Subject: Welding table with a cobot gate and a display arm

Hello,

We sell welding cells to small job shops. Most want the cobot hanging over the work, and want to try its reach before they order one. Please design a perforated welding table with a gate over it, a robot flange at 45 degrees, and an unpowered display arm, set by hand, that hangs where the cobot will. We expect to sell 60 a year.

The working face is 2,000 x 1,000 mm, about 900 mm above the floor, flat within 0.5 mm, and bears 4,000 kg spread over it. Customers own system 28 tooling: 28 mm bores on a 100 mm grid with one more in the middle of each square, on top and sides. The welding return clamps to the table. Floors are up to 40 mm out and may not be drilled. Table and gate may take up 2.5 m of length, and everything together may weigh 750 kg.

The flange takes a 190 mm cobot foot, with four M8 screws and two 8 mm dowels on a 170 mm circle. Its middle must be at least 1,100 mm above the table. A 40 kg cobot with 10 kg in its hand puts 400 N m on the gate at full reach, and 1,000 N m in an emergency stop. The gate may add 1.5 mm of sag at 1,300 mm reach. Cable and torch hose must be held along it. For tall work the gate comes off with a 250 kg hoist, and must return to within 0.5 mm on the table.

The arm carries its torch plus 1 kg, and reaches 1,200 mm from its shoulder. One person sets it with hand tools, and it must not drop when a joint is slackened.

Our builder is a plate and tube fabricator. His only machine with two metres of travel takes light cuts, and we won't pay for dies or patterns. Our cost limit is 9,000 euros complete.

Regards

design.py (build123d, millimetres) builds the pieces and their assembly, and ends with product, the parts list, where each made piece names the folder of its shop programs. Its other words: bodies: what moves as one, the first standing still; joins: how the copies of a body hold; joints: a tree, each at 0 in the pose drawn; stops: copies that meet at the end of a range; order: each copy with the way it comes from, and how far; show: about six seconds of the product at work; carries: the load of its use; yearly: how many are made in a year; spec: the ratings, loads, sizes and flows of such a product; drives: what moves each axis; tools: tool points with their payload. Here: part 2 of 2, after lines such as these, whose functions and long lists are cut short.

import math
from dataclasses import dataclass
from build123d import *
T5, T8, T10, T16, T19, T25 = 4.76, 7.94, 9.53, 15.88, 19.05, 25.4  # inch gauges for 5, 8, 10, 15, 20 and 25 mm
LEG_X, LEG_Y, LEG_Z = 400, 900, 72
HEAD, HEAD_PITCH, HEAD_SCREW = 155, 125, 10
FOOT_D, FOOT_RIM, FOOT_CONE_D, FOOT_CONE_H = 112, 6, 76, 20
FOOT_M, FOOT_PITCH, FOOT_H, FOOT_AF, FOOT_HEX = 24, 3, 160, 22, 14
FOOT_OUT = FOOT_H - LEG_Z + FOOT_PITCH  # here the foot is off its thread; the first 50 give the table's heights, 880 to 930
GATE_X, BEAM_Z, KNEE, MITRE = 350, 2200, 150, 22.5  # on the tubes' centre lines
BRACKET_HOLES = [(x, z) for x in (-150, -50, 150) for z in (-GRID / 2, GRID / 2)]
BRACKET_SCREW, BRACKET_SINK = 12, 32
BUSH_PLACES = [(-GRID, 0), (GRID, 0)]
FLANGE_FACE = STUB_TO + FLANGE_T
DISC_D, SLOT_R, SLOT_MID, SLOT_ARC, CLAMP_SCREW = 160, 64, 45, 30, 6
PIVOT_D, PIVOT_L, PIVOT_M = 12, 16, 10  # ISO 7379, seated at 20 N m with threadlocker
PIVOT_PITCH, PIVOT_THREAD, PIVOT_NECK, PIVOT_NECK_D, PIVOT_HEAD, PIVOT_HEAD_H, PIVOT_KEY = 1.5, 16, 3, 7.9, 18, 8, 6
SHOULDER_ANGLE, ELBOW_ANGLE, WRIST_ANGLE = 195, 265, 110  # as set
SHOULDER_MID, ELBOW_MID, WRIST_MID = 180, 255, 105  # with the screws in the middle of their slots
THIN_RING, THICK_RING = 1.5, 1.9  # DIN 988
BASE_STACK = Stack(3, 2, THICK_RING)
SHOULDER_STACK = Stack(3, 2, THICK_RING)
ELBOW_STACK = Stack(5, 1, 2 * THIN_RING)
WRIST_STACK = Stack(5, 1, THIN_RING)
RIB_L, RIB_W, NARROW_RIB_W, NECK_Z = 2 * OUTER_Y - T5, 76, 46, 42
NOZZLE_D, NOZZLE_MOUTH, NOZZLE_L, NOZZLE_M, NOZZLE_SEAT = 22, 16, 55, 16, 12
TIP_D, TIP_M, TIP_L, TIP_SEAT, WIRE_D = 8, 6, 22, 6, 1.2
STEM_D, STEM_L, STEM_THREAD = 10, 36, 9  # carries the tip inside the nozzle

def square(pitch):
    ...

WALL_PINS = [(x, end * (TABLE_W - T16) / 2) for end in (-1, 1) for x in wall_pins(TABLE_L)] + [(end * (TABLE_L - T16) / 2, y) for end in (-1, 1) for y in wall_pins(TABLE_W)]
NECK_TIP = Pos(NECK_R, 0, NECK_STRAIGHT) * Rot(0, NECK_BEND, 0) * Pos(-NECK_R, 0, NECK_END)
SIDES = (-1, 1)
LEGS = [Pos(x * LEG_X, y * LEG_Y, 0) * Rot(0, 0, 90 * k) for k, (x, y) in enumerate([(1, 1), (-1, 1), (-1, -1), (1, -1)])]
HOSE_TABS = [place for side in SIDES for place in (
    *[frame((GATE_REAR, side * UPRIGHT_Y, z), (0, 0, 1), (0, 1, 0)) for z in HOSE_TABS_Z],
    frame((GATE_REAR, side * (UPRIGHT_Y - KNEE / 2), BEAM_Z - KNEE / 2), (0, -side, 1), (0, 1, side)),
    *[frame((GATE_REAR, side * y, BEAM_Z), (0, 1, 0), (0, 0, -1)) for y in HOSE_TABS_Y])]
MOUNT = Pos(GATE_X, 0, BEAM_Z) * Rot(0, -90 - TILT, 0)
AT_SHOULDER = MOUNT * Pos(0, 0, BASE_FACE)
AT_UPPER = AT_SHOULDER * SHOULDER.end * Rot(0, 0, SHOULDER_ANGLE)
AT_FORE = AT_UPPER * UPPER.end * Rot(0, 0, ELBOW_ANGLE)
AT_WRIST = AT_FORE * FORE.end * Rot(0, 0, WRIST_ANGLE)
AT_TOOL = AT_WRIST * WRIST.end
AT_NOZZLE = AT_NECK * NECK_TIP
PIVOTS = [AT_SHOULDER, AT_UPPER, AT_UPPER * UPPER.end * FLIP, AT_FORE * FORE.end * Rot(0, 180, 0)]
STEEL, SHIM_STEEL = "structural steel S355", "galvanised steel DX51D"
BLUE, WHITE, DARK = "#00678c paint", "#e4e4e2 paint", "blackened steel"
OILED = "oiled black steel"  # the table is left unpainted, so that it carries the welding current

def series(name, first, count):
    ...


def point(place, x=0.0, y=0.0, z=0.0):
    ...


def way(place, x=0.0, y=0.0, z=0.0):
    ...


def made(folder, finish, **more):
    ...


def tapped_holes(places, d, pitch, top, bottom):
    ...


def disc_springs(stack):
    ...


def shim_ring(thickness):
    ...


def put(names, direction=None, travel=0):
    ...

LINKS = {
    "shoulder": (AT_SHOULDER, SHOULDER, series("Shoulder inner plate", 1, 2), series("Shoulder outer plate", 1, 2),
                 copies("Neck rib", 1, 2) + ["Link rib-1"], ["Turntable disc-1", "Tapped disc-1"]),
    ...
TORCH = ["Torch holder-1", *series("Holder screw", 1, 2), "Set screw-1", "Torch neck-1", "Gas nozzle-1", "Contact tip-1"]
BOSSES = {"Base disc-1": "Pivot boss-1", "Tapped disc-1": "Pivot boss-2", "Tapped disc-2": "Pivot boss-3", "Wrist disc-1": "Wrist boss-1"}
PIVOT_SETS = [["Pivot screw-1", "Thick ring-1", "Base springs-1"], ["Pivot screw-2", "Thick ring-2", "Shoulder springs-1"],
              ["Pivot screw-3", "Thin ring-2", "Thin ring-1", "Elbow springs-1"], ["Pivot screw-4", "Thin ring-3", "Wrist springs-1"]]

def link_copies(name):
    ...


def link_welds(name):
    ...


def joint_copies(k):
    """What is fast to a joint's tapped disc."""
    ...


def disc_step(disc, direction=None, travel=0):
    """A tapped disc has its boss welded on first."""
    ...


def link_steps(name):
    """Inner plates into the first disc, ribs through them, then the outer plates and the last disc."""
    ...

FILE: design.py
def arm_joint(name, on, moves, place, mid, slotted_disc, tapped_disc):
    """The range is that of the slots; screws moved to other tapped holes give further ranges, which aren't listed"""
    return {"name": name, "type": "hinge", "on": on, "moves": moves, "at": point(place), "axis": way(place, z=1),
            "range": [mid - SLOT_ARC / 2, mid + SLOT_ARC / 2], "holds_by": [slotted_disc, tapped_disc]}


def bracket_seat_steps(k, side):
    """The backing plate goes in from under the table, and the bushes' screws hold it there."""
    return [{"put": [f"Backing plate-{k + 1}"], "path": [[0, -side * 300, 0], [0, 0, -250]]},
            put(series("Stepped bush", 2 * k + 1, 2), [0, side, 0], 30), put(series("Bush screw", 2 * k + 1, 2), [0, side, 0], 50)]


def joint_steps(k):
    """The pivot comes in between the inner plates and down through the neck rib; the clamp screws follow."""
    place, (screw, *threaded) = PIVOTS[k], PIVOT_SETS[k]
    return [{"group": f"pivot {k + 1}", "steps": [put([screw]), *[put([copy], way(place, z=-1), 40) for copy in threaded]]},
            {"put": [f"@pivot {k + 1}"], "path": [way(place, z=NECK_Z + T5 + PIVOT_THREAD), way(place, x=-120)]},
            put(series("Clamp washer", 4 * k + 1, 4), way(place, z=1), 250), put(series("Clamp screw", 4 * k + 1, 4), way(place, z=1), 250)]


ARM_JOINTS = [
    arm_joint("base", "gate", "shoulder", AT_SHOULDER, 0, "Turntable disc-1", "Base disc-1"),
    arm_joint("shoulder", "shoulder", "upper arm", AT_UPPER, SHOULDER_MID - SHOULDER_ANGLE, "Upper arm disc-1", "Tapped disc-1"),
    arm_joint("elbow", "upper arm", "forearm", AT_FORE, ELBOW_MID - ELBOW_ANGLE, "Upper arm disc-2", "Tapped disc-2"),
    arm_joint("wrist", "forearm", "wrist", AT_WRIST, WRIST_MID - WRIST_ANGLE, "Forearm disc-1", "Wrist disc-1"),
]
# A foot's range starts at the table's lowest rated height, though it can be turned further in
FOOT_JOINTS = [{"name": f"foot {k}", "type": "screw", "on": "gate", "moves": f"foot {k}", "at": point(leg, z=LEG_Z), "axis": [0, 0, -1], "pitch": FOOT_PITCH,
                "range": [0, FOOT_OUT / FOOT_PITCH * 360], "comes_out": True, "holds_by": [f"Locknut-{k}", f"Leg bottom-{k}"]} for k, leg in enumerate(LEGS, 1)]

WALLS = series("Long wall", 1, 2) + series("End wall", 1, 2)
CROSS_RIBS, LONG_RIBS = series("Cross rib", 1, 4), series("Long rib", 1, 2)
SEAT_WALLS = [(2, 2), (1, 2), (1, 1), (2, 1)]  # the long wall and the end wall at each leg
DOWNWARD, UPWARD = [0, 0, -1], [0, 0, 1]

product = {
    "name": "2000, 45 degree flange, with table and display arm",
    "yearly": 60,
    "pieces": {
        "Table top": made("table_top", OILED),
        "Wall pin": {"bought": "ISO2338 8x16"},
        "Long wall": made("long_wall", OILED),
        "End wall": made("end_wall", OILED),
        "Cross rib": made("cross_rib", OILED),
        "Long rib": made("long_rib", OILED),
        "Leg seat": made("leg_seat", OILED, threads=tapped_holes(square(HEAD_PITCH), HEAD_SCREW, 1.5, 0, T16)),
        "Leg head": made("leg_head", BLUE),
        "Leg tube": made("leg_tube", BLUE),
        "Leg bottom": made("leg_bottom", BLUE, threads=tapped_holes([(0, 0)], FOOT_M, FOOT_PITCH, 0, T25)),
        "Leg screw": {"bought": "ISO4762 M10x25"},
        "Levelling foot": {"bought": "steel levelling foot M24 x 125, base 112, 2000 kg", "material": "steel", "finish": "zinc steel", "grams": 1150,
                           "threads": [{"male": True, "d": FOOT_M, "pitch": FOOT_PITCH, "from": [0, 0, FOOT_CONE_H + FOOT_HEX], "to": [0, 0, FOOT_H]}]},
        "Locknut": {"bought": "ISO4035 M24"},
        "Upright": made("upright", BLUE),
        "Corner tube": made("corner_tube", BLUE),
        "Beam": made("beam", BLUE),
        "Upright cap": made("upright_cap", BLUE),
        "Hose tab": made("hose_tab", BLUE),
        "Bracket": made("bracket", BLUE),
        "Far bracket": made("far_bracket", BLUE),
        "Bracket shim": {"folder": "bracket_shim", "material": SHIM_STEEL, "finish": "zinc steel"},
        "Backing plate": made("backing_plate", DARK, threads=tapped_holes(BRACKET_HOLES + BUSH_PLACES, BRACKET_SCREW, 1.75, -T16 / 2, T16 / 2)),
        "Stepped bush": {"folder": "stepped_bush", "material": "steel C45", "finish": DARK},
        "Bush screw": {"bought": "ISO10642 M12x40", "finish": DARK},
        "Bracket screw": {"bought": "ISO10642 M12x50", "finish": DARK},
        "Stub": made("stub", BLUE),
        "Robot flange": made("robot_flange", BLUE),
        "Flange pin": {"bought": "ISO2338 8x24"},
        "Base plate": made("base_plate", BLUE),
        "Base box": made("base_box", BLUE),
        "Base disc": made("base_disc", BLUE),
        "Base screw": {"bought": "ISO10642 M8x25", "finish": DARK},
        "Turntable disc": made("turntable_disc", BLUE),
        "Shoulder inner plate": made("shoulder_inner_plate", BLUE),
        "Shoulder outer plate": made("shoulder_outer_plate", BLUE),
        "Upper arm inner plate": made("upper_inner_plate", WHITE),
        "Upper arm outer plate": made("upper_outer_plate", WHITE),
        "Forearm inner plate": made("forearm_inner_plate", BLUE),
        "Forearm outer plate": made("forearm_outer_plate", BLUE),
        "Wrist inner plate": made("wrist_inner_plate", WHITE),
        "Wrist outer plate": made("wrist_outer_plate", WHITE),
        "Neck rib": made("neck_rib", BLUE),
        "Link rib": made("link_rib", BLUE),
        "Upper arm neck rib": made("neck_rib", WHITE),
        "Upper arm rib": made("link_rib", WHITE),
        "Corner rib": made("corner_rib", WHITE),
        "Narrow rib": made("narrow_rib", WHITE),
        "Tapped disc": made("tapped_disc", BLUE),
        "Wrist disc": made("tapped_disc", WHITE),
        "Upper arm disc": made("slotted_disc", WHITE),
        "Forearm disc": made("slotted_disc", BLUE),
        "Tool plate": made("tool_plate", WHITE),
        "Pivot boss": made("pivot_boss", BLUE),
        "Wrist boss": made("pivot_boss", WHITE),
        "Pivot screw": {"bought": "shoulder screw 12 x 16, M10, ISO 7379, 12.9", "material": "alloy steel 12.9", "finish": DARK, "grams": 37,
                        "threads": [{"male": True, "d": PIVOT_M, "pitch": PIVOT_PITCH, "from": [0, 0, -PIVOT_NECK], "to": [0, 0, -PIVOT_THREAD]}]},
        "Base springs": disc_springs(BASE_STACK),
        "Shoulder springs": disc_springs(SHOULDER_STACK),
        "Elbow springs": disc_springs(ELBOW_STACK),
        "Wrist springs": disc_springs(WRIST_STACK),
        "Thin ring": shim_ring(THIN_RING),
        "Thick ring": shim_ring(THICK_RING),
        "Clamp washer": {"bought": "ISO7089 M6"},  # hardened, 300 HV
        "Clamp screw": {"bought": "ISO4762 M6x16", "finish": DARK},
        "Torch holder": {"folder": "torch_holder", "material": "aluminium 6061-T6", "finish": "black anodised aluminium"},
        "Holder screw": {"bought": "ISO4762 M6x12", "finish": DARK},
        "Set screw": {"bought": "ISO4026 M6x8", "finish": DARK},
        "Torch neck": {"bought": "MIG torch swan neck 45 degrees, 16 mm shank, with tip holder", "material": "brass", "finish": "black paint", "grams": 260,
                       "threads": [{"male": True, "d": NOZZLE_M, "pitch": 1, "from": point(NECK_TIP), "to": point(NECK_TIP, z=NOZZLE_SEAT)},
                                   {"male": False, "d": TIP_M, "pitch": 1, "from": point(NECK_TIP, z=STEM_L), "to": point(NECK_TIP, z=STEM_L - STEM_THREAD)}]},
        "Gas nozzle": {"bought": "MIG gas nozzle 22 x 55, conical, M16x1", "material": "brass", "finish": "chrome", "grams": 70,
                       "threads": [{"male": False, "d": NOZZLE_M, "pitch": 1, "from": [0, 0, 0], "to": [0, 0, NOZZLE_SEAT + 2]}]},
        "Contact tip": {"bought": "MIG contact tip M6 x 28 for 1.2 mm wire", "material": "copper", "finish": "copper", "grams": 11,
                        "threads": [{"male": True, "d": TIP_M, "pitch": 1, "from": [0, 0, 0], "to": [0, 0, -TIP_SEAT]}]},
    },
    "bodies": {
        "gate": ["Table top-1"],
        "shoulder": link_copies("shoulder") + joint_copies(1),
        "upper arm": link_copies("upper arm"),
        "forearm": link_copies("forearm") + joint_copies(2),
        "wrist": link_copies("wrist") + joint_copies(3) + TORCH,
        **{f"foot {k}": [f"Levelling foot-{k}", f"Locknut-{k}"] for k in range(1, 5)},
    },
    # All welds are MAG. The table is stitch welded inside, 50 in 200, with its top clamped down on the ribs' straight edges.
    # The gate's mitres are bevelled butt welds, dressed flush on the faces. A link's plates are plug welded through
    # the discs and dressed flush, and their fillets keep out of the clamp screws' bays. The beads aren't drawn
    "joins": [
        *[["Table top-1", other, "weld"] for other in WALLS + CROSS_RIBS + LONG_RIBS],
        *[[side, other, "weld"] for side in WALLS[:2] for other in WALLS[2:] + CROSS_RIBS],
        *[[rib, other, "weld"] for rib in LONG_RIBS for other in WALLS[2:] + CROSS_RIBS],
        *[[f"Leg seat-{k}", side, "weld"] for k, (long, end) in enumerate(SEAT_WALLS, 1) for side in (f"Long wall-{long}", f"End wall-{end}")],
        *[[f"Leg tube-{k}", f"{plate}-{k}", "weld"] for k in range(1, 5) for plate in ("Leg head", "Leg bottom")],
        *[[f"Upright-{k}", f"{other}-{k}", "weld"] for k in (1, 2) for other in ("Corner tube", "Upright cap")],
        ["Upright-1", "Bracket-1", "weld"], ["Upright-2", "Far bracket-1", "weld"],
        *[[f"Hose tab-{8 * k + j}", bar, "weld"] for k in (0, 1) for j, bar in enumerate(4 * [f"Upright-{k + 1}"] + [f"Corner tube-{k + 1}"] + 3 * ["Beam-1"], 1)],
        *[["Beam-1", other, "weld"] for other in ("Corner tube-1", "Corner tube-2", "Stub-1")],
        ["Stub-1", "Robot flange-1", "weld"], ["Base plate-1", "Base box-1", "weld"], ["Base box-1", "Base disc-1", "weld"],
        *[weld for name in LINKS for weld in link_welds(name)],
        *[[pin, "Table top-1", "press"] for pin in series("Wall pin", 1, len(WALL_PINS))],
        *[[pin, "Robot flange-1", "press"] for pin in series("Flange pin", 1, 2)],
        *[[disc, boss, "weld"] for disc, boss in BOSSES.items()],
    ],
    "joints": ARM_JOINTS + FOOT_JOINTS,
    "stops": [{"joint": joint["name"], "at": end, "between": [joint["holds_by"][0], f"Clamp screw-{4 * k + 1}"]} for k, joint in enumerate(ARM_JOINTS) for end in joint["range"]],
    # The gate and its display arm are passive: no supply, drive, sensor or cable belongs to them.
    "drives": [],
    "tools": [{"on": "Contact tip-1", "at": point(AT_NOZZLE, z=STEM_L + TIP_L), "payload_kg": 1}],
    # The table is built upside down and the portal lying flat, and both are listed as they stand in use
    "order": [
        put(["Table top-1"]),
        put(series("Wall pin", 1, len(WALL_PINS)), DOWNWARD, 20),
        put(WALLS[:2], DOWNWARD, 30),
        put(WALLS[2:], DOWNWARD, 200),
        put(CROSS_RIBS, DOWNWARD, 200),
        put(LONG_RIBS, DOWNWARD, 200),
        put(series("Leg seat", 1, 4), DOWNWARD, 60),
        *[step for k in range(1, 5) for step in (
            {"group": f"leg {k}", "steps": [put([f"Leg tube-{k}"]), put([f"Leg head-{k}"], UPWARD, 30), put([f"Leg bottom-{k}"], DOWNWARD, 40)]},
            put([f"@leg {k}"], DOWNWARD, 60),
            put(series("Leg screw", 4 * k - 3, 4), DOWNWARD, 40),
            {"group": f"foot {k}", "steps": [put([f"Levelling foot-{k}"]), put([f"Locknut-{k}"], UPWARD, 110)]},
            put([f"@foot {k}"], DOWNWARD, 100))],
        {"group": "portal", "steps": [
            put(["Beam-1"]),
            {"group": "mount", "steps": [put(["Stub-1"]), put(["Robot flange-1"], way(MOUNT, z=1), 40)]},
            put(["@mount"], way(MOUNT, z=1), 80),
            put(series("Corner tube", 1, 2), DOWNWARD, 150),
            put(series("Upright", 1, 2), DOWNWARD, 150),
            put(series("Upright cap", 1, 2), DOWNWARD, 30),
            *[put([bracket], [0, -side, 0], 60) for bracket, side in zip(("Bracket-1", "Far bracket-1"), SIDES)],
            put(series("Hose tab", 1, len(HOSE_TABS)), [1, 0, 0], 60),
            put(series("Flange pin", 1, 2), way(MOUNT, z=1), 30)]},
        *[step for k, side in enumerate(SIDES) for step in bracket_seat_steps(k, side)],
        put(["@portal"], UPWARD, 250),  # on a hoist, until it rests on the four bushes
        put(series("Bracket shim", 1, 2), UPWARD, 200),
        *[put(series("Bracket screw", 6 * k + 1, 6), [0, side, 0], 70) for k, side in enumerate(SIDES)],
        {"group": "base", "steps": [put(["Base plate-1"]), put(["Base box-1"], way(MOUNT, z=1), 30), *disc_step("Base disc-1", way(MOUNT, z=1), 30)]},
        put(["@base"], way(MOUNT, z=1), 60),
        put(series("Base screw", 1, 4), way(MOUNT, z=1), 30),
        *[step for k, name in enumerate(LINKS) for step in (link_steps(name), put([f"@{name}"], way(LINKS[name][0], z=1), 40), *joint_steps(k))],
        put(["Torch holder-1"], way(AT_TOOL, z=1), 30),
        put(series("Holder screw", 1, 2), way(AT_TOOL, z=1), 20),
        {"group": "torch", "steps": [put(["Torch neck-1"]), put(["Contact tip-1"], way(AT_NOZZLE, z=1), 20), put(["Gas nozzle-1"], way(AT_NOZZLE, z=1), 70)]},
        put(["@torch"], way(AT_TOOL, z=1), 40),
        put(["Set screw-1"], way(AT_TOOL, x=-1), 15),
    ],
    "show": [
        {"move": {"base": -14, "shoulder": -29}, "seconds": 1.4},
        {"move": {"elbow": -24, "wrist": -19}, "seconds": 1.2},
        {"move": {"base": 14, "shoulder": -5}, "seconds": 1.6},
        {"move": {"elbow": 4, "wrist": 9}, "seconds": 1.0},
        {"move": {"base": 0, "shoulder": 0, "elbow": 0, "wrist": 0}, "seconds": 1.0},
    ],
    "carries": [{"on": ["Table top-1"], "newtons": 39200}, {"on": ["Robot flange-1"], "newtons": 500}],  # 1000 kg a leg; a 40 kg cobot with 10 kg in its hand
    "spec": {
        "grams": 647000,
        "mates": [["Robot flange-1", "PCD 170"]],
        # That cobot at full reach, 400 N m about the beam, and its emergency stop, 1000 N m
        "loads": [{"on": "Robot flange-1", "newtons": newtons, "way": DOWNWARD, "at": [GATE_X - reach, 0, point(MOUNT, z=FLANGE_FACE)[2]]}
                  for newtons, reach in ((500, 800), (1250, 800))],
    },
}
